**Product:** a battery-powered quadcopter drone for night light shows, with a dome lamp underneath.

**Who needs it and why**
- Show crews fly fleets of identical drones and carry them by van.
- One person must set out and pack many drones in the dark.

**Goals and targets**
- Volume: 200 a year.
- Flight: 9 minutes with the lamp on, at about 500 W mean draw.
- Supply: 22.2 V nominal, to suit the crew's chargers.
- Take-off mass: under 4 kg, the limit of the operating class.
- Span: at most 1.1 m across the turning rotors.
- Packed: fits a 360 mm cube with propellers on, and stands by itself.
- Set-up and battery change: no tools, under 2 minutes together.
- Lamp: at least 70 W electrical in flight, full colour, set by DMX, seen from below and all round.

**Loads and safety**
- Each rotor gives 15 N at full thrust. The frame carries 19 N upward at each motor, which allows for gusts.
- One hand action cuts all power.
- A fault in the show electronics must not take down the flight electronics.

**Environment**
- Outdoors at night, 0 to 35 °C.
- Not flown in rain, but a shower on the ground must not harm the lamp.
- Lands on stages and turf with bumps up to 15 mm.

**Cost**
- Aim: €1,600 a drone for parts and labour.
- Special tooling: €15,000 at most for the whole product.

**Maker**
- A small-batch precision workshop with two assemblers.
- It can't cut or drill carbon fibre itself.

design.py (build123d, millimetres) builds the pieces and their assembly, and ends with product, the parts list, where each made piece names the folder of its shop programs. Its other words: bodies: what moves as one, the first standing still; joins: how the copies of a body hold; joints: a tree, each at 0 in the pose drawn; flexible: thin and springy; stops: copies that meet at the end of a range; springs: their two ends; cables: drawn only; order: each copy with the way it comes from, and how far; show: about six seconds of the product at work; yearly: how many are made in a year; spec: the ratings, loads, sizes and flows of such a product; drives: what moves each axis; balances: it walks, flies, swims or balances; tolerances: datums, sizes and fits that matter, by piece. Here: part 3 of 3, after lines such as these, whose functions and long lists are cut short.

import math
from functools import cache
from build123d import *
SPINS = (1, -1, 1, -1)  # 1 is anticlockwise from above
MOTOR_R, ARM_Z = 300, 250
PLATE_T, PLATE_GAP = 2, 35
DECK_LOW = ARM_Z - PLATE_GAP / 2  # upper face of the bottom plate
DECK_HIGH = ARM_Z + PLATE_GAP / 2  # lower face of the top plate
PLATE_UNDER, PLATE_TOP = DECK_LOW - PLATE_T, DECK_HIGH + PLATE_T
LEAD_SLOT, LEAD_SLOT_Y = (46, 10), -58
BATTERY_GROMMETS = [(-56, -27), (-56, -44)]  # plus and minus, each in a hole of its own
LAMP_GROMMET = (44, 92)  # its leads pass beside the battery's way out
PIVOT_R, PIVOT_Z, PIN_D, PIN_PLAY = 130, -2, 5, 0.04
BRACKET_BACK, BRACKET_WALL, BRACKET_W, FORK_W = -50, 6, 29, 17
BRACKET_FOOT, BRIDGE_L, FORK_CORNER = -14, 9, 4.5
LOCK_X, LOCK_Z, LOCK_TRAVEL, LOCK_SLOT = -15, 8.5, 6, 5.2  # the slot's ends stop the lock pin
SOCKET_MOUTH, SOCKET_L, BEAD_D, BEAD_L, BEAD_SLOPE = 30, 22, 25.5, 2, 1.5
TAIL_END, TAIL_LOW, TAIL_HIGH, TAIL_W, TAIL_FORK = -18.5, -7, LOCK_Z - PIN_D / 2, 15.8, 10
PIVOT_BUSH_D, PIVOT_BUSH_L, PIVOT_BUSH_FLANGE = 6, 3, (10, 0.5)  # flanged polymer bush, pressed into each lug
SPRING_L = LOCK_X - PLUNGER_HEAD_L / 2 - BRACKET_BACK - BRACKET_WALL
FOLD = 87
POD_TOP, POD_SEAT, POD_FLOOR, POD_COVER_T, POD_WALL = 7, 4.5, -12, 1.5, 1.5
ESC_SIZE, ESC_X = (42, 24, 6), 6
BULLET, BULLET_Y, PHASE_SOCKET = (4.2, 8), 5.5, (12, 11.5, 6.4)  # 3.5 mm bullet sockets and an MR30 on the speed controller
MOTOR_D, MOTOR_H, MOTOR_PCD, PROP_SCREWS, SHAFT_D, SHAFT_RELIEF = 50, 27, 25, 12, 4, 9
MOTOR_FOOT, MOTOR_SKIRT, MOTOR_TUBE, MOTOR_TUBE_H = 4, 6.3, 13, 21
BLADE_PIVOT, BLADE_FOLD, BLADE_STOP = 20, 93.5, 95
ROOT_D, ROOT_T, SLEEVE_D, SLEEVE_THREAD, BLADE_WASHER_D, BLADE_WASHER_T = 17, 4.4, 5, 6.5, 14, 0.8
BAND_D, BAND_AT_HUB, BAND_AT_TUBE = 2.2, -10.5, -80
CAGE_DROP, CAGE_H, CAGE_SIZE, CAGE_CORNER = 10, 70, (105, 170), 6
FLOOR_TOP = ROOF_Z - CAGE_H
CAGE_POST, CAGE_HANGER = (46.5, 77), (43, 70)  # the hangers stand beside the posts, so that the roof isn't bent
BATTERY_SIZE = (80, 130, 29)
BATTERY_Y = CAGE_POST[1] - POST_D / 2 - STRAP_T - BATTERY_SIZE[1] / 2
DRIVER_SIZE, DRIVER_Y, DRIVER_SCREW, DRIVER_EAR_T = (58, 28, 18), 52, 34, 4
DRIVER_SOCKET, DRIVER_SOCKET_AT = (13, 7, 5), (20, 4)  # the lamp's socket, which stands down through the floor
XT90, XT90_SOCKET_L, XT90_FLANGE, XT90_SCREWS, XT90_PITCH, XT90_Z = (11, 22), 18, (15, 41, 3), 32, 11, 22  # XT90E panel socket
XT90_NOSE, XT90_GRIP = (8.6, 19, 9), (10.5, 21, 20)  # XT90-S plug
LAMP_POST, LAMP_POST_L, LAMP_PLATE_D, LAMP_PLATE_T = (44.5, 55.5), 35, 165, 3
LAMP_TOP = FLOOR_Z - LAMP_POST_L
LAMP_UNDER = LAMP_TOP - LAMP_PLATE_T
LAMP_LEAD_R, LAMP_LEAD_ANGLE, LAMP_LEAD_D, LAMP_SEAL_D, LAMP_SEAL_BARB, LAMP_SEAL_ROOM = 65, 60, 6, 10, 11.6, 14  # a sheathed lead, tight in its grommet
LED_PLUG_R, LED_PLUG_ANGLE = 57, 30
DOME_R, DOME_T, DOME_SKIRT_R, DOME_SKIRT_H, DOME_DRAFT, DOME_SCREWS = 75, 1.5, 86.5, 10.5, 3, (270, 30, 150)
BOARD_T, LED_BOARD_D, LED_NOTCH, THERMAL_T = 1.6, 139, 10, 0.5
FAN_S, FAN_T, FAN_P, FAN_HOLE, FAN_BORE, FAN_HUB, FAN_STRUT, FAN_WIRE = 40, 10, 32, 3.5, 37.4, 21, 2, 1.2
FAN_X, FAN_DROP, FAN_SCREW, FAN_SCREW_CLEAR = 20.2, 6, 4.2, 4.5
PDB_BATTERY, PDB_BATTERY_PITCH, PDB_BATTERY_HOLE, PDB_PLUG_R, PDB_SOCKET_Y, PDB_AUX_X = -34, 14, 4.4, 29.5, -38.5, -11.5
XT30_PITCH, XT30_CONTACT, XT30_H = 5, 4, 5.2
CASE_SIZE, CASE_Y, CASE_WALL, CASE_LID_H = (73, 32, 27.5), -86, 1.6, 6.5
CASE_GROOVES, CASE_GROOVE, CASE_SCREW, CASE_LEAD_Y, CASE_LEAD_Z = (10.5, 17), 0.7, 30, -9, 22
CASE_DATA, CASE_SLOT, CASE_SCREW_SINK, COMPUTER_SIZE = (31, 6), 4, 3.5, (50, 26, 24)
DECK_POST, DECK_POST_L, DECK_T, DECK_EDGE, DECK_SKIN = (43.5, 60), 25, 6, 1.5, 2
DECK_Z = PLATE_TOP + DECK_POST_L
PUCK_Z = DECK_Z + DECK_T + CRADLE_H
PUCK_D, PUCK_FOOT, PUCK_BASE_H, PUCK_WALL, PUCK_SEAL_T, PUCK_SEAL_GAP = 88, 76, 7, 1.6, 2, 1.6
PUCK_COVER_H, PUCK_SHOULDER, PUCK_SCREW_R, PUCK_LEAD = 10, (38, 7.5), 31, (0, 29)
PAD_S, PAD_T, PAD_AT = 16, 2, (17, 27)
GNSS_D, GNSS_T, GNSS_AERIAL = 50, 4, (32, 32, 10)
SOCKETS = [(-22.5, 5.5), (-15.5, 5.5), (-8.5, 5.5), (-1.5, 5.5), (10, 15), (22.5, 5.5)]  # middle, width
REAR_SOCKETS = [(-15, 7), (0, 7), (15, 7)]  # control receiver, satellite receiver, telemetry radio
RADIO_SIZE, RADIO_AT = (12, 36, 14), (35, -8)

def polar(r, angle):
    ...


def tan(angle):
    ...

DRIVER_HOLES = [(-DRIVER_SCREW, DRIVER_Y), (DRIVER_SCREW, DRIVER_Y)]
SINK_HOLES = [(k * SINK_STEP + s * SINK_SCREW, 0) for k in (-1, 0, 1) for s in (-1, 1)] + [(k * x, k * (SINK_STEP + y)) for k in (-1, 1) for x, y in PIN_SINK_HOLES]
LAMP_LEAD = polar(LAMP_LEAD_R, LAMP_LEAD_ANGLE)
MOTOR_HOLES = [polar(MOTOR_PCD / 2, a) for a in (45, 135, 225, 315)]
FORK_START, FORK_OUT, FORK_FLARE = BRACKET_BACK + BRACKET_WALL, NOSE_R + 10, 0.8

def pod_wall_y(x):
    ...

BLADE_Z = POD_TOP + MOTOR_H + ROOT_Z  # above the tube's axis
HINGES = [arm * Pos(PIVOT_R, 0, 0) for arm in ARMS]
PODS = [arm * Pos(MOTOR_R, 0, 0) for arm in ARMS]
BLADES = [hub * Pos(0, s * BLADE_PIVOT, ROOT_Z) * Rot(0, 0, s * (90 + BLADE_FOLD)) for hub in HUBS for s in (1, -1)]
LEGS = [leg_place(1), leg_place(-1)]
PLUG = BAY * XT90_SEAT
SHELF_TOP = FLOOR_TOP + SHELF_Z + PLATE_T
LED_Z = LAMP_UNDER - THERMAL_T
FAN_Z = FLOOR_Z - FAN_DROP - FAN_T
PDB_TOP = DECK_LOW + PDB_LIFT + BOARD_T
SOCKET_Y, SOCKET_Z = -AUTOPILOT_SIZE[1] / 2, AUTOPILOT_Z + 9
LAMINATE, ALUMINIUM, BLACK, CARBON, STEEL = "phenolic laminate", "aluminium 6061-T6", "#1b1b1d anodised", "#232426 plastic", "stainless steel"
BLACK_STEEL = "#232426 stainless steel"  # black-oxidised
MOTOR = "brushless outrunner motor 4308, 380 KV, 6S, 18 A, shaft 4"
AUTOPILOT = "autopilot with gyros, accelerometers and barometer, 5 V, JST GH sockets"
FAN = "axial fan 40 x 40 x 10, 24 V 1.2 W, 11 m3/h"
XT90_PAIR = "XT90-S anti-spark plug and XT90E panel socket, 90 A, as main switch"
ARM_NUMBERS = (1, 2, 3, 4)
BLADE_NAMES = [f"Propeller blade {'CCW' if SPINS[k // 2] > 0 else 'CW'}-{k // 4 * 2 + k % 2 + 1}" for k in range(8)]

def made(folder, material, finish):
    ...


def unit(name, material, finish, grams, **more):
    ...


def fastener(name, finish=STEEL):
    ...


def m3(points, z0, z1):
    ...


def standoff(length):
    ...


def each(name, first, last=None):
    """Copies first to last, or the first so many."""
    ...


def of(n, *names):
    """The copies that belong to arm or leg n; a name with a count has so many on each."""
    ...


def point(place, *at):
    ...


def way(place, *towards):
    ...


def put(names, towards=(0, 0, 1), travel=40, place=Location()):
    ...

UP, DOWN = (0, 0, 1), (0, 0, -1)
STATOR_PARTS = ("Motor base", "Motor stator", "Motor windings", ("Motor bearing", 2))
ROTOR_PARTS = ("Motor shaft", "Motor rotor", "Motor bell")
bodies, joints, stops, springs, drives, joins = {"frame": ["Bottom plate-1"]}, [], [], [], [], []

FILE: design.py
for n, hinge, pod in zip(ARM_NUMBERS, HINGES, PODS):
    arm, lock, rotor = f"arm {n}", f"lock {n}", f"rotor {n}"
    bodies[lock] = of(n, "Lock pin", "Lock plunger", ("Lock knob", 2), ("Knob screw", 2))
    bodies[arm] = of(n, "Arm socket", ("Pivot bush", 2), "Arm tube", "Tube liner", "Collar bolt", "Collar nut", "Pod body", "Pod dowel", "Motor plate", "Tube clamp", "Pod cover",
                     ("Pod screw", 4), ("Clamp screw", 2), ("Cover screw", 4), "Speed controller", ("Motor screw", 4), *STATOR_PARTS)
    bodies[rotor] = of(n, *ROTOR_PARTS, "Propeller hub", "Hub cap", ("Hub sleeve", 2), ("Hub screw", 2), ("Blade sleeve", 2), ("Blade washer", 4), ("Blade O-ring", 2),
                       ("Blade screw washer", 4), ("Blade screw", 4))
    joints += [
        {"name": lock, "type": "slide", "on": "frame", "moves": lock, "at": point(hinge, LOCK_X, 0, LOCK_Z), "axis": way(hinge, -1, 0, 0), "range": [0, LOCK_TRAVEL]},
        {"name": f"fold {n}", "type": "hinge", "on": "frame", "moves": arm, "at": point(hinge, 0, 0, PIVOT_Z), "axis": way(hinge, 0, 1, 0), "range": [0, FOLD],
         "after": {lock: LOCK_TRAVEL}, "holds_by": of(n, "Lock pin", "Arm socket")},
        {"name": rotor, "type": "hinge", "on": arm, "moves": rotor, "at": point(pod, 0, 0, POD_TOP), "axis": [0, 0, SPINS[n - 1]]}]
    stops += [{"joint": f"fold {n}", "at": at, "between": of(n, "Arm socket", "Hinge bracket")} for at in (0, FOLD)]
    stops += [{"joint": lock, "at": at, "between": of(n, "Lock pin", "Hinge bracket")} for at in (0, LOCK_TRAVEL)]
    springs.append({"copy": f"Lock spring-{n}", "from": ["frame", point(hinge, FORK_START, 0, LOCK_Z)], "to": [lock, point(hinge, FORK_START + SPRING_L, 0, LOCK_Z)]})
    drives.append({"joint": rotor, "by": of(n, "Motor stator", "Motor rotor"), "rated": 0.3, "peak": 0.4, "speed": 36000, "brake": False})
    joins += [[*of(n, "Arm tube", "Tube clamp"), "clamp"], [*of(n, "Cable bush", "Hinge bracket"), "snap"], [*of(n, "Speed controller", "Pod cover"), "glue"]]
    joins += [[*of(n, "Lead guide", "Hinge bracket"), "glue"], [*of(n, "Pod dowel", "Pod body"), "press"], *[[bush, f"Arm socket-{n}", "press"] for bush in of(n, ("Pivot bush", 2))]]
    for k, side in ((2 * n - 1, 1), (2 * n, -1)):
        bodies[f"blade {k}"] = [BLADE_NAMES[k - 1]]
        joints.append({"name": f"blade {k}", "type": "hinge", "on": rotor, "moves": f"blade {k}", "at": point(BLADES[k - 1], 0, 0, 0), "axis": [0, 0, -side],
                       "range": [BLADE_FOLD - BLADE_STOP, BLADE_FOLD + BLADE_STOP], "holds_by": [f"Blade washer-{2 * k}", BLADE_NAMES[k - 1]]})
for n, side in ((1, -1), (2, 1)):
    bodies[f"fan {n}"] = [f"Fan rotor-{n}"]
    joints.append({"name": f"fan {n}", "type": "hinge", "on": "frame", "moves": f"fan {n}", "at": [side * FAN_X, 0, FAN_Z], "axis": [0, 0, 1]})
    joins += [[*of(n, "Skid tube", "Tee joint"), "glue"], ["Leg tie-1", f"Leg tube-{n}", "tie"]]
    joins += [[copy, f"Skid tube-{n}", "glue"] for copy in of(n, ("Cushion", 2), ("Skid plug", 2))]
joins += [[pad, other, "glue"] for pad in each("Damping pad", 4) for other in ("Top plate-1", "Autopilot-1")]
joins += [["Damping pad-5", other, "glue"] for other in ("Puck base-1", "GNSS receiver-1")]
joins += [["Telemetry radio-1", "Top plate-1", "glue"], ["Control receiver-1", "Top plate-1", "glue"], ["Show computer-1", "Radio case-1", "glue"],
          ["Battery bumper-1", "Cage front-1", "glue"], *[[pad, "Cage roof-1", "glue"] for pad in each("Battery pad", 2)],
          *[["Battery strap-1", rear_post, "tie"] for rear_post in each("Cage post", 2)]]


def hinge_steps(n):
    at, sides = HINGES[n - 1], ((2 * n - 1, 1), (2 * n, -1))
    socket = [put(of(n, "Arm socket")), *[put(f"Pivot bush-{k}", (0, side, 0), 10, at) for k, side in sides]]
    return [put(of(n, "Hinge bracket")), put(of(n, "Cable bush"), (-1, 0, 0), 10, at), put(of(n, "Lead guide")),
            put(of(n, "Lock spring"), (1, 0, 0), 60, at), put(of(n, "Lock plunger"), (1, 0, 0), 70, at), put(of(n, "Lock pin"), (0, 1, 0), 35, at),
            *[put(f"{name}-{k}", (0, side, 0), 15, at) for k, side in sides for name in ("Lock knob", "Knob screw")],
            {"group": f"socket {n}", "steps": socket}, put(f"@socket {n}", (1, 0, 0), 30, at), put(of(n, "Pivot pin"), (0, 1, 0), 35, at),
            *[put(of(n, name), (0, -1, 0), 15, at) for name in ("Pivot screw washer", "Pivot screw")]]


def arm_steps(n):
    at = HINGES[n - 1]
    motor = [put(of(n, "Motor plate")), put(of(n, *STATOR_PARTS, *ROTOR_PARTS)), put(of(n, ("Motor screw", 4)), DOWN, 15)]
    pod = [put(of(n, "Pod body")), put(of(n, "Pod dowel"), DOWN, 10), put(of(n, "Arm tube")), put(of(n, "Tube liner"), (-1, 0, 0), 20, at),
           {"group": f"motor {n}", "steps": motor}, put(f"@motor {n}"), put(of(n, "Tube clamp")), put(of(n, ("Pod screw", 4), ("Clamp screw", 2)), UP, 20)]
    cover = [put(of(n, "Pod cover")), put(of(n, "Speed controller"))]
    return [{"group": f"hinge {n}", "steps": hinge_steps(n)}, put(f"@hinge {n}"), put(of(n, ("Lower frame screw", 4)), DOWN),
            {"group": f"pod {n}", "steps": pod}, put(f"@pod {n}", (1, 0, 0), 30, at), put(of(n, "Collar bolt"), UP, 35), put(of(n, "Collar nut"), DOWN, 10),
            {"group": f"cover {n}", "steps": cover}, put(f"@cover {n}", DOWN, 20), put(of(n, ("Cover screw", 4)), DOWN, 15)]


def leg_steps(n):
    at = LEGS[n - 1]
    ends = [put(f"{name}-{k}", (0, side, 0), 90, at) for k, side in ((2 * n - 1, 1), (2 * n, -1)) for name in ("Cushion", "Skid plug")]
    bolts = [step for k in (4 + n, 6 + n) for step in (put(f"Collar bolt-{k}", (1, 0, 0), 35, at), put(f"Collar nut-{k}", (-1, 0, 0), 10, at))]
    return [put(of(n, "Tee joint")), put(of(n, "Skid tube"), (0, 1, 0), 170, at), put(of(n, "Leg tube"), UP, 30, at), put(of(n, "Leg socket"), UP, 30, at), *bolts, *ends]


def propeller_steps(n):
    """Blades are paired within 0.02 g, and the propeller is balanced before it goes on the motor."""
    blades = [put(name, UP, 25) for name in BLADE_NAMES[2 * n - 2:2 * n][::SPINS[n - 1] * -1]]
    lower, upper = (lambda name: of(n, (name, 4))[::2]), (lambda name: of(n, (name, 4))[1::2])
    steps = [put(of(n, "Propeller hub")), put(of(n, ("Blade sleeve", 2)), UP, 20), put(lower("Blade screw washer"), DOWN, 10), put(lower("Blade screw"), DOWN, 10),
             put(lower("Blade washer"), UP, 15), *blades, put(upper("Blade washer"), UP, 10), put(of(n, ("Blade O-ring", 2)), UP, 10), put(of(n, "Hub cap"), UP, 10),
             put(upper("Blade screw washer"), UP, 10), put(upper("Blade screw"), UP, 10)]
    return [{"group": f"propeller {n}", "steps": steps}, put(f"@propeller {n}", UP, 20), put(of(n, ("Hub sleeve", 2)), UP, 20), put(of(n, ("Hub screw", 2)), UP, 25)]


lamp_steps = [  # the heat sinks are set in thermal paste
    put("Lamp plate-1"), put("Lamp plate grommet-1", UP, 10), *[put(sink) for sink in each("Fin heat sink", 3) + each("Pin heat sink", 2)], put("Thermal pad-1", DOWN), put("LED board-1", DOWN),
    put(each("Sink screw", len(SINK_HOLES)), DOWN), put(each("Lamp post", 4)), put(each("Lamp screw", 4), DOWN), put("Lamp rim-1", DOWN), put(each("Rim screw", 6)), put("Dome gasket-1", DOWN), put("Dome-1", DOWN),
    *[put(f"Dome screw-{k + 1}", (*polar(1, a), 0), 12) for k, a in enumerate(DOME_SCREWS)]]
floor_steps = [
    put("Cage floor-1"), put(each("Cage post", 4)), put(each("Cage screw", 4), DOWN), put("Lamp driver-1"), put(each("Driver screw", 2), DOWN), put(each("Fan spacer", 8), DOWN),
    *[put(of(n, "Fan frame", "Fan rotor"), DOWN) for n in (1, 2)], put(each("Fan screw", 8))]
wall_steps = [
    put("Cage side-1"), put("Plug bay-1", (-1, 0, 0)), put(each("Bay screw", 2), (1, 0, 0)), put(["Battery socket-1", "Battery plug-1"], (0, 1, 0)), put(each("Socket screw", 2), (0, 1, 0)),
    put("Battery shelf-1", (1, 0, 0)), put("Cage side-2", (1, 0, 0))]
roof_steps = [put("Cage roof-1"), put(each("Hanger post", 4)), put(each("Hanger screw", 4), DOWN), put(each("Battery pad", 2), DOWN)]
cage_steps = [
    {"group": "lamp", "steps": lamp_steps}, put("@lamp"), {"group": "floor", "steps": floor_steps}, put("@floor"), put(each("Lamp screw", 5, 8)),
    put(["Cage front-1", "Cage rear-1"], UP, 80), put("Battery bumper-1", (0, 1, 0), 10),
    {"group": "walls", "steps": wall_steps}, put("@walls", UP, 80), {"group": "roof", "steps": roof_steps}, put("@roof"), put(each("Cage screw", 5, 8))]
deck_steps = [
    put("Deck-1"), put("Puck base-1"), put("Damping pad-5"), put("GNSS receiver-1"), put("Puck seal-1"), put("Puck cover-1"), put(each("Puck screw", 4), DOWN)]
top_steps = [put("Top plate-1"), put(each("Deck post", 4)), put(each("Deck screw", 4), DOWN)]
order = [  # leads are laid and plugged as their pieces go in, and have no steps of their own
    put("Bottom plate-1"), put([*each("Battery grommet", 2), "Lamp grommet-1"], UP, 10), put(each("Plate post", 4)), put(each("Lower frame screw", 17, 20), DOWN),
    *[step for n in ARM_NUMBERS for step in arm_steps(n)],
    put(each("Board spacer", 4)), put("Power board-1"), put(each("Board screw", 4), DOWN), put(each("Board nut", 4)),
    put("Radio case-1"), put(each("Case screw", 2), DOWN), put("Show computer-1"), put("Radio case lid-1"), put(each("Case screw", 3, 4)),
    *[step for n in (1, 2) for step in ({"group": f"leg {n}", "steps": leg_steps(n)}, put(f"@leg {n}", DOWN))], put(each("Leg screw", 8)),
    {"group": "cage", "steps": cage_steps}, put("@cage", DOWN, 240), put(each("Hanger screw", 5, 8)), {"put": ["Leg tie-1"], "in_place": "tied"},
    {"group": "top", "steps": top_steps}, put("@top"), put(each("Upper frame screw", 20)),
    put(each("Damping pad", 4)), put(["Autopilot-1", "Autopilot sockets-1", "Autopilot rear sockets-1"]), put(["Telemetry radio-1", "Control receiver-1"]),
    {"group": "deck", "steps": deck_steps}, put("@deck"), put(each("Deck screw", 5, 8)),
    *[step for n in ARM_NUMBERS for step in propeller_steps(n)],
    put("Battery-1", (0, 1, 0), 160), {"put": ["Battery strap-1"], "in_place": "tied"}]


def on(body, place, *corners):
    return [(body, (place * Pos(*corner)).position) for corner in corners]


def fixed(*corners):
    return on("frame", Location(), *corners)


def cable(d, colour, corners):
    """A cable along straight runs, with bends of over three diameters' radius at the corners."""
    spots = [spot for _, spot in corners]
    runs = [b - a for a, b in zip(spots, spots[1:])]
    room = [run.length * (0.98 if k in (0, len(runs) - 1) else 0.49) for k, run in enumerate(runs)]
    through = [(corners[0][0], spots[0], runs[0])]
    for k, (before, after) in enumerate(zip(runs, runs[1:])):
        reach = min(max(3.3 * d * tan(before.get_angle(after) / 2), d), room[k], room[k + 1])
        through += [(corners[k + 1][0], spots[k + 1] + run.normalized() * side * reach, run) for side, run in ((-1, before), (1, after))]
    through.append((corners[-1][0], spots[-1], runs[-1]))
    return {"d": d, "finish": f"{colour} rubber", "through": [[body, [round(v, 2) for v in spot], [round(v, 3) for v in run.normalized()]] for body, spot, run in through]}


# Rails
#   22.2 V (19.8 to 25.2), 6S battery, 27 A hovering and 78 A at most: 10 AWG to the 90 A anti-spark XT90, which is the main switch and cuts every drive, and on to the power board
#   5 V, 3 A, converter on the power board: the autopilot alone, and through it satellite receiver, radio and control receiver
#   22.2 V behind the power board's 0.75 A fuse: show computer, so that a fault in the payload leaves the autopilot's rail alone
#   12 to 18 V, 4 x 1.65 A, constant-current lamp driver, behind the power board's 8 A fuse: red, green, blue and white strings of the LED board
# Loads
#   each motor, 18 A at most: three 18 AWG phases with an MR30 plug on its 30 A speed controller
#   each speed controller: a 16 AWG pair from an XT30 and a throttle lead from the autopilot; their outer ends are bullets and a micro plug, which pass hinge and tube one by one and part under the pod's cover
#   two fans, 0.05 A each: from the lamp driver's input terminals
#   LED board: an 8-core lead, plugged at both ends: two for plus, four colours, and two for the board's thermistor, by which the driver dims the lamp from 75 C
#   colour and brightness: DMX lead from the show computer to the lamp driver
#   motor stop: a switch on the remote, through the control receiver; the motors have no brakes or encoders
CORES = ((1, "#c4182f"), (-1, "black"))
PLUG_X, PLUG_Z = PDB_PLUG_R + XT30_CONTACT - PIVOT_R, PDB_TOP + XT30_H / 2
ESC_END, ESC_TOP = ESC_X - ESC_SIZE[0] / 2, POD_FLOOR + ESC_SIZE[2] / 2
DRIVER_FRONT, DRIVER_BACK, DRIVER_Z = DRIVER_Y - DRIVER_SIZE[1] / 2, DRIVER_Y + DRIVER_SIZE[1] / 2, FLOOR_TOP + 10
PORT_Z = PDB_TOP + 2


def to_socket(k):
    """Up through the top plate's slot into one of the autopilot's sockets."""
    x = SOCKETS[k][0]
    return [(0.85 * x, LEAD_SLOT_Y, DECK_HIGH - 9), (0.85 * x, LEAD_SLOT_Y - 2, SOCKET_Z), (x, SOCKET_Y - 2, SOCKET_Z)]


def to_driver(dx, dy):
    """Down through the lamp's grommet and in at the cage's rear window."""
    x, y = LAMP_GROMMET[0] + dx, LAMP_GROMMET[1] + dy
    return [(x, y, PLUG_Z + 4), (x, y, DRIVER_Z + 25), (22 + 2 * dy, y, DRIVER_Z + 2), (22 + 2 * dy, DRIVER_BACK, DRIVER_Z + 2)]


cables = []

for n, hinge, pod, socket in zip(ARM_NUMBERS, HINGES, PODS, (0, 3, 2, 1)):
    arm, inner = f"arm {n}", point(hinge, BRACKET_BACK - 16, 0, 0)
    for s, colour in CORES:
        cables.append(cable(2.8, colour, on("frame", hinge, (PLUG_X, -s * 2.5, PLUG_Z - ARM_Z), (-72, -s * 2.5, PLUG_Z - ARM_Z), (-56, -s * 1.6, -4), (-40, -s * 1.6, -4), (-30, -s * 2, -4.3), (-11, -s * 2, -4.3))
                            + on(arm, hinge, (0, -s * 2.6, -6.5), (11, -s * 1.6, -5.6), (20, -s * 4.6, -4.8))
                            + on(arm, pod, (-56, -s * 4.6, -4.4), (-38, -s * 5, -4.8), (-29, -s * BULLET_Y, ESC_TOP), (ESC_END + 1 - BULLET[1], -s * BULLET_Y, ESC_TOP))))
    over_board = [(0.5 * inner[0], 0.5 * inner[1], DECK_HIGH - 9)] if inner[1] > 0 else []
    cables.append(cable(2, "black", on(arm, pod, (ESC_END - 4, 0, ESC_TOP), (-27, 0, ESC_TOP), (-38, 0, -5), (-56, 0, 0))
                        + on(arm, hinge, (30, 4.2, -1.5), (20, 4.2, -1.5), (12, 0.4, -3), (7, 0, -3.6), (1, 0, -6.3))
                        + on("frame", hinge, (-11, 0, -2.8), (-26, 0, -2.8), (-39, 0, -0.8), (BRACKET_BACK - 16, 0, -0.8)) + fixed(*over_board, *to_socket(socket))))
    for y in (-3, 0, 3):
        cables.append(cable(1.8, "black", on(arm, pod, (ESC_X + 3 - PHASE_SOCKET[0] / 2, y, ESC_TOP + 4), (-1, y, ESC_TOP + 4), (-9, y, -1.6), (-34, y, -1.6), (-34, y, POD_TOP + 3), (-16, y, POD_TOP + 3))))

plug_x, plug_y, plug_z = point(PLUG, 0, 0, 0)
for (s, colour), (through_x, through_y) in zip(CORES, BATTERY_GROMMETS):
    x, y, high, pin, plug_end = 3.5 * (-6 - s), CAGE_POST[1] + 17 - 3.5 * s, SHELF_TOP + 24, plug_z + s * XT90_PITCH / 2, plug_y + XT90_FLANGE[2] + XT90_GRIP[2]
    cables.append(cable(5, colour, fixed((x, BATTERY_Y + BATTERY_SIZE[1] / 2, high), (x, y, high), (plug_x, y, pin + 20), (plug_x, plug_end + 12, pin), (plug_x, plug_end, pin))))
    cables.append(cable(5, colour, fixed((plug_x, plug_y - XT90_SOCKET_L, pin), (plug_x, through_y, pin), (through_x, through_y, PLATE_UNDER - 8), (through_x, through_y, DECK_HIGH - 9),
                                         (PDB_BATTERY, s * PDB_BATTERY_PITCH / 2, DECK_HIGH - 9), (PDB_BATTERY, s * PDB_BATTERY_PITCH / 2, PDB_TOP))))
    cables.append(cable(2.2, "black", fixed((2.5 * s, PDB_PLUG_R + XT30_CONTACT, PLUG_Z), (2.5 * s, 60, PLUG_Z + 4), *to_driver(0.5, 1.3 * s))))
    for x in (-FAN_X + s * FAN_WIRE / 2, FAN_X + s * FAN_WIRE / 2):
        cables.append(cable(FAN_WIRE, "black", fixed((x, DRIVER_FRONT, DRIVER_Z - 4), (x, 26, DRIVER_Z - 4), (x, 26, FAN_Z + FAN_WIRE), (x, FAN_S / 2, FAN_Z + FAN_WIRE))))

outlet, stripped, led_face = (DRIVER_SOCKET_AT[0], DRIVER_Y + DRIVER_SOCKET_AT[1]), LAMP_UNDER - 4, LED_Z - BOARD_T - 1.2
cables += [
    cable(LAMP_LEAD_D, "black", fixed((*outlet, FLOOR_TOP - DRIVER_SOCKET[2]), (*outlet, FLOOR_TOP - 12), (*LAMP_LEAD, LAMP_TOP + 10), (*LAMP_LEAD, stripped))),
    cable(2, "white", fixed((*LAMP_LEAD, stripped), (*LAMP_LEAD, stripped - 8), (*polar(LAMP_LEAD_R + 4, LED_PLUG_ANGLE + 12), stripped - 8),
                            (*polar(LAMP_LEAD_R + 6, LED_PLUG_ANGLE), led_face), (*polar(LED_PLUG_R + 4, LED_PLUG_ANGLE), led_face)))]

case_y, case_z, computer = CASE_Y + CASE_LEAD_Y, DECK_LOW + CASE_LEAD_Z, COMPUTER_SIZE[0] / 2
cables += [
    cable(2.6, "black", fixed((0, PDB_SOCKET_Y - 2.5, PORT_Z), (4, LEAD_SLOT_Y, PORT_Z), *to_socket(4))),
    cable(2, "black", fixed((computer, CASE_Y + CASE_DATA[1], case_z), (CASE_DATA[0], CASE_Y + CASE_DATA[1], case_z), (CASE_DATA[0], LEAD_SLOT_Y - 4, case_z), *to_socket(5))),
    cable(2.4, "#c4182f", fixed((-computer, case_y, case_z), (-47, case_y, case_z), (-42, -60, PORT_Z + 1), (PDB_AUX_X, -60, PORT_Z), (PDB_AUX_X, PDB_SOCKET_Y - 2.5, PORT_Z))),
    cable(2, "#c4182f", fixed((computer, case_y, case_z), (43, case_y, case_z), (42, case_y + 2, DECK_LOW + 5), (40, -60, DECK_LOW + 5), (48, -20, DECK_LOW + 3), (48, 20, DECK_LOW + 3),
                              (32, 64, DECK_LOW + 3), (30, 78, PLUG_Z + 4), *to_driver(-1.8, 0))),
    cable(1.6, "black", fixed((0, GNSS_D / 2, PUCK_Z + PUCK_WALL + PAD_T + GNSS_T / 2), (0, PUCK_LEAD[1] + 1, PUCK_Z + 2), (0, PUCK_LEAD[1] + 1, DECK_Z - 2.5),
                              (0, DECK_POST[1] + 4, DECK_Z - 2.5), (0, DECK_POST[1] + 4, SOCKET_Z - 1), (0, 2 - SOCKET_Y, SOCKET_Z - 1))),
    *[cable(1.6, "black", fixed((s * RADIO_AT[0], RADIO_AT[1] + RADIO_SIZE[1] / 2, SOCKET_Z - 3), (s * RADIO_AT[0], 52, SOCKET_Z - 3), (s * REAR_SOCKETS[2][0], 52, SOCKET_Z - 3),
                                (s * REAR_SOCKETS[2][0], 2 - SOCKET_Y, SOCKET_Z - 3))) for s in (-1, 1)]]

under, over, side = POD_FLOOR - POD_COVER_T - BAND_D / 2, BLADE_Z + ROOT_T / 2 + BAND_D / 2, pod_wall_y(BAND_AT_HUB) + BAND_D
ROUND_POD = [(BAND_AT_HUB, y, z) for y, z in ((0, under - 1), (side, under - 1), (29, over + 0.5), (-29, over + 0.5), (-side, under - 1), (0, under - 1))]
ROUND_TUBE = [(BAND_AT_TUBE, y, z) for y, z in ((0, -11.4), (-7.5, -11.4), (-36, 45), (0, 46.5), (36, 46.5), (7.5, -11.4), (0, -11.4))]
cables += [cable(BAND_D, "#e8583c", on(f"arm {n}", pod, *(ROUND_POD if n < 4 else ROUND_TUBE))) for n, pod in zip(ARM_NUMBERS, PODS)]

product = {
    "name": "Folding light-show quadcopter drone with dome lamp",
    "yearly": 200,
    "pieces": {
        "Bottom plate": made("bottom_plate", ALUMINIUM, BLACK),
        "Top plate": made("top_plate", LAMINATE, CARBON),
        "Hinge bracket": made("hinge_bracket", ALUMINIUM, BLACK),
        "Pivot pin": made("pivot_pin", "brass C360", "brass"),
        "Lock pin": made("lock_pin", "stainless steel 303", STEEL),
        "Lock knob": made("lock_knob", ALUMINIUM, "#c4182f anodised"),
        "Lock plunger": made("lock_plunger", "brass C360", "brass"),
        "Lock spring": made("lock_spring", "stainless steel 304", STEEL),
        "Arm socket": made("arm_socket", ALUMINIUM, BLACK),
        "Lead guide": made("lead_guide", "PA12", "black plastic"),
        "Tube liner": made("tube_liner", "PA12", "black plastic"),
        "Pod body": made("pod_body", ALUMINIUM, BLACK),
        "Motor plate": made("motor_plate", ALUMINIUM, BLACK),
        "Tube clamp": made("tube_clamp", ALUMINIUM, BLACK),
        "Pod cover": made("pod_cover", LAMINATE, CARBON),
        "Propeller hub": made("propeller_hub", "PA12", "white plastic"),
        "Hub cap": made("hub_cap", "PA12", "white plastic"),
        "Hub sleeve": made("hub_sleeve", "stainless steel 303", STEEL),
        "Blade sleeve": made("blade_sleeve", "stainless steel 303", STEEL),
        "Propeller blade CCW": made("blade_ccw", "PA6-GF30", "#48494b plastic"),
        "Propeller blade CW": made("blade_cw", "PA6-GF30", "#48494b plastic"),
        "Leg socket": made("leg_socket", ALUMINIUM, BLACK),
        "Tee joint": made("tee_joint", ALUMINIUM, BLACK),
        "Cushion": made("cushion", "foam", "black foam"),
        "Skid plug": made("skid_plug", "ABS", "black plastic"),
        "Cage roof": made("cage_roof", LAMINATE, CARBON),
        "Cage floor": made("cage_floor", LAMINATE, CARBON),
        "Cage front": made("cage_front", LAMINATE, CARBON),
        "Cage rear": made("cage_rear", LAMINATE, CARBON),
        "Cage side": made("cage_side", LAMINATE, CARBON),
        "Battery shelf": made("battery_shelf", LAMINATE, CARBON),
        "Plug bay": made("plug_bay", "PA12", "black plastic"),
        "Lamp plate": made("lamp_plate", "aluminium 5052-H32", "#58595c anodised"),
        "Fin heat sink": made("fin_sink", "aluminium 6063-T6", BLACK),
        "Pin heat sink": made("pin_sink", "aluminium 6063-T6", BLACK),
        "Thermal pad": made("thermal_pad", "silicone", "grey rubber"),
        "LED board": made("led_board", "FR4", "white"),
        "Lamp rim": made("lamp_rim", "PA12", "black plastic"),
        "Dome gasket": made("dome_gasket", "foam", "white foam"),  # closed-cell silicone foam
        "Dome": made("dome", "PC", "#ecebf2 plastic"),
        "Power board": made("power_board", "FR4", "black"),
        "Radio case": made("radio_case", "PA12", "black plastic"),
        "Radio case lid": made("radio_case_lid", "PA12", "black plastic"),
        "Deck": made("deck", "PA12", "white plastic"),
        "Puck base": made("puck_base", "PA12", "black plastic"),
        "Puck seal": made("puck_seal", "silicone", "#d0202e rubber"),
        "Puck cover": made("puck_cover", "PA12", "black plastic"),
        "Arm tube": unit("carbon fibre tube 20 x 18, roll-wrapped twill, cut to 122", "carbon fibre", CARBON, 11.2),
        "Leg tube": unit("carbon fibre tube 20 x 18, roll-wrapped twill, cut to 205", "carbon fibre", CARBON, 18.9),
        "Skid tube": unit("carbon fibre tube 12 x 10, roll-wrapped twill, cut to 290", "carbon fibre", CARBON, 15.5),
        "Motor base": unit(MOTOR, "aluminium", "aluminium", 16, threads=m3(MOTOR_HOLES, 0, MOTOR_FOOT)),
        "Motor stator": unit(MOTOR, "silicon steel", "dark green paint", 32),
        "Motor windings": unit(MOTOR, "copper", "copper", 22),
        "Motor bearing": unit(MOTOR, "bearing steel", "steel", 1),
        "Motor shaft": unit(MOTOR, "steel", "steel", 3),
        "Motor rotor": unit(MOTOR, "steel", "blackened steel", 30),
        "Motor bell": unit(MOTOR, "aluminium", "aluminium", 7, threads=m3([(-PROP_SCREWS / 2, 0), (PROP_SCREWS / 2, 0)], MOTOR_H, MOTOR_H - 4.5)),
        "Speed controller": unit("brushless speed controller 30 A, 6S, sensorless, with bullet and MR30 sockets", "FR4", "dark green plastic", 15),
        "Battery": unit("lithium polymer battery 6S 22.2 V 4.5 Ah 25C, with protection and thermistor", "lithium polymer", "black plastic", 630),
        "Battery socket": unit(XT90_PAIR, "nylon", "black plastic", 9),
        "Battery plug": unit(XT90_PAIR, "nylon", "black plastic", 9),
        "Battery strap": unit("hook-and-loop battery strap 16 x 300", "fabric", "black fabric", 4),
        "Battery bumper": unit("self-adhesive foam strip 60 x 14 x 4", "foam", "black foam", 0.3),
        "Battery pad": unit("self-adhesive foam strip 40 x 10 x 6", "foam", "black foam", 0.2),
        "Lamp driver": unit("four-channel RGBW constant-current LED driver, DC 19 to 30 V in, 4 x 1.65 A 110 W out, common anode, DMX, thermal cut-back", "aluminium", BLACK, 55,
                            threads=m3([(x, 0) for x, _ in DRIVER_HOLES], 0, DRIVER_EAR_T)),
        "Fan frame": unit(FAN, "PBT", "black plastic", 9.9),
        "Fan rotor": unit(FAN, "PBT", "dark grey plastic", 6.8),
        "Autopilot": unit(AUTOPILOT, "ABS", "black plastic", 42),
        "Autopilot sockets": unit(AUTOPILOT, "nylon", "#e8e2d4 plastic", 2),
        "Autopilot rear sockets": unit(AUTOPILOT, "nylon", "#e8e2d4 plastic", 1),
        "Damping pad": unit("self-adhesive damping foam pad 16 x 16 x 2", "foam", "black foam", 0.2),
        "Telemetry radio": unit("telemetry radio 915 MHz, 5 V", "ABS", "black plastic", 10),
        "Control receiver": unit("control receiver 2.4 GHz, 5 V", "ABS", "black plastic", 7),
        "GNSS receiver": unit("RTK satellite receiver with patch aerial and compass, 5 V", "ceramic", "beige plastic", 32),
        "Show computer": unit("show computer with Wi-Fi link and DMX output, 9 to 36 V in, 2 W", "ABS", "grey plastic", 25),
        "Plate post": standoff(PLATE_GAP),
        "Cage post": standoff(CAGE_H),
        "Hanger post": standoff(CAGE_DROP),
        "Lamp post": standoff(LAMP_POST_L),
        "Deck post": standoff(DECK_POST_L),
        "Board spacer": unit("nylon spacer 3.2 x 6 x 6", "PA6", "black plastic", 0.1),
        "Fan spacer": unit("nylon spacer 4.3 x 7 x 6", "PA6", "black plastic", 0.2),
        "Pivot bush": unit("flanged plain bush 5 x 6 x 3, flange 10, plastic", "acetal (POM)", "dark grey plastic", 0.1),
        "Blade washer": unit("acetal washer 5.2 x 14 x 0.8", "acetal (POM)", "white plastic", 0.15),
        **{name: unit("rubber grommet for a 12 mm hole, 12 x 8, 2 mm panel", "rubber", "black rubber", 0.9, flexible=True) for name in ("Battery grommet", "Lamp grommet")},
        "Lamp plate grommet": unit("push-in silicone sealing grommet for a 10 mm hole, 10 x 6, 3 mm panel", "silicone", "black rubber", 0.7, flexible=True),
        "Blade O-ring": {"bought": "ORING 8x1.5", "material": "rubber EPDM", "finish": "black rubber"},
        "Cable bush": unit("nylon snap bush for a 9 mm hole, 7.5 bore, 6 mm wall", "PA6", "black plastic", 0.2, flexible=True),
        "Leg tie": {**unit("cable tie 3.6 x 500, nylon, 180 N", "PA6", "black plastic", 2), "flexible": True},
        **{name: fastener("ISO7380 M3x6") for name in ("Motor screw", "Blade screw", "Hanger screw", "Driver screw")},
        **{name: fastener("ISO7380 M3x8") for name in ("Lower frame screw", "Upper frame screw", "Hub screw", "Leg screw", "Cage screw", "Lamp screw", "Deck screw")},
        **{name: fastener("ISO7380 M3x10") for name in ("Knob screw", "Sink screw")},
        "Board screw": fastener("ISO7380 M3x16"),
        **{name: fastener("ISO4762 M3x6") for name in ("Pivot screw", "Cover screw")},
        "Pod screw": fastener("ISO4762 M3x8"),
        "Clamp screw": fastener("ISO4762 M3x12"),
        "Collar bolt": fastener("ISO4762 M3x30"),
        "Pod dowel": fastener("ISO2338 3x6"),
        **{name: fastener("ISO7089 M3") for name in ("Pivot screw washer", "Blade screw washer")},
        **{name: fastener("ISO10511 M3") for name in ("Collar nut", "Board nut")},
        "Fan screw": fastener("TAPPING 4.2x16", BLACK_STEEL),
        "Rim screw": fastener("TAPPING 2.9x9.5", BLACK_STEEL),
        **{name: fastener("TAPPING 2.9x9.5") for name in ("Bay screw", "Socket screw", "Dome screw", "Case screw", "Puck screw")},
    },
    "bodies": bodies,
    "joins": joins,
    "joints": joints,
    "stops": stops,
    "springs": springs,
    "drives": drives,
    "balances": True,
    "cables": cables,
    "order": order,
    "show": [
        {"move": {f"lock {n}": LOCK_TRAVEL for n in ARM_NUMBERS}, "seconds": 0.3},
        {"move": {f"fold {n}": FOLD for n in ARM_NUMBERS}, "seconds": 1},
        {"move": {f"fold {n}": 0 for n in ARM_NUMBERS}, "seconds": 1},
        {"move": {f"lock {n}": 0 for n in ARM_NUMBERS}, "seconds": 0.3},
        {"move": {f"blade {k}": BLADE_FOLD for k in range(1, 9)}, "seconds": 1},
        {"light": True, "seconds": 0.4},
        {"move": {**{f"rotor {n}": 1530 for n in ARM_NUMBERS}, "fan 1": 1440, "fan 2": 1440}, "seconds": 2.5, "steady": True}],
    "tolerances": {  # the lock pin passes between the tail's land and the slot's roof with 0.03 to 0.2 to spare
        "Hinge bracket": {"general": "ISO 2768-mK", "datums": [[BRACKET_FOOT - BRIDGE_L / 2, 0, TAIL_LOW]],
                          "features": [{"at": [0, FORK_W / 2 + 3, PIVOT_Z], "d": PIN_D, "size": "H7"},
                                       *[{"at": [LOCK_X - 1, s * (FORK_W / 2 + 3), LOCK_Z + LOCK_SLOT / 2], "place": 0.04} for s in (-1, 1)]]},
        "Arm socket": {"general": "ISO 2768-mK", "datums": [[-TAIL_LOW, TAIL_W / 2 - 1.5, LOCK_X - SOCKET_MOUTH]],
                       "features": [{"at": [-PIVOT_Z, TAIL_W / 2 - 1.5, -SOCKET_MOUTH], "d": PIVOT_BUSH_D, "size": "H7"},
                                    *[{"at": [-TAIL_HIGH, s * (TAIL_W / 2 - 1.5), LOCK_X - SOCKET_MOUTH], "place": 0.03} for s in (-1, 1)]]}},
    "spec": {"grams": 3300,
             "volts": 22.2, "watts": 500, "run_hours": 0.15,
             "loads": [{"on": "Motor plate-1", "newtons": 19, "way": [0, 0, 1]}]},  # one rotor's full thrust of 15 N, and a quarter more for gusts
}
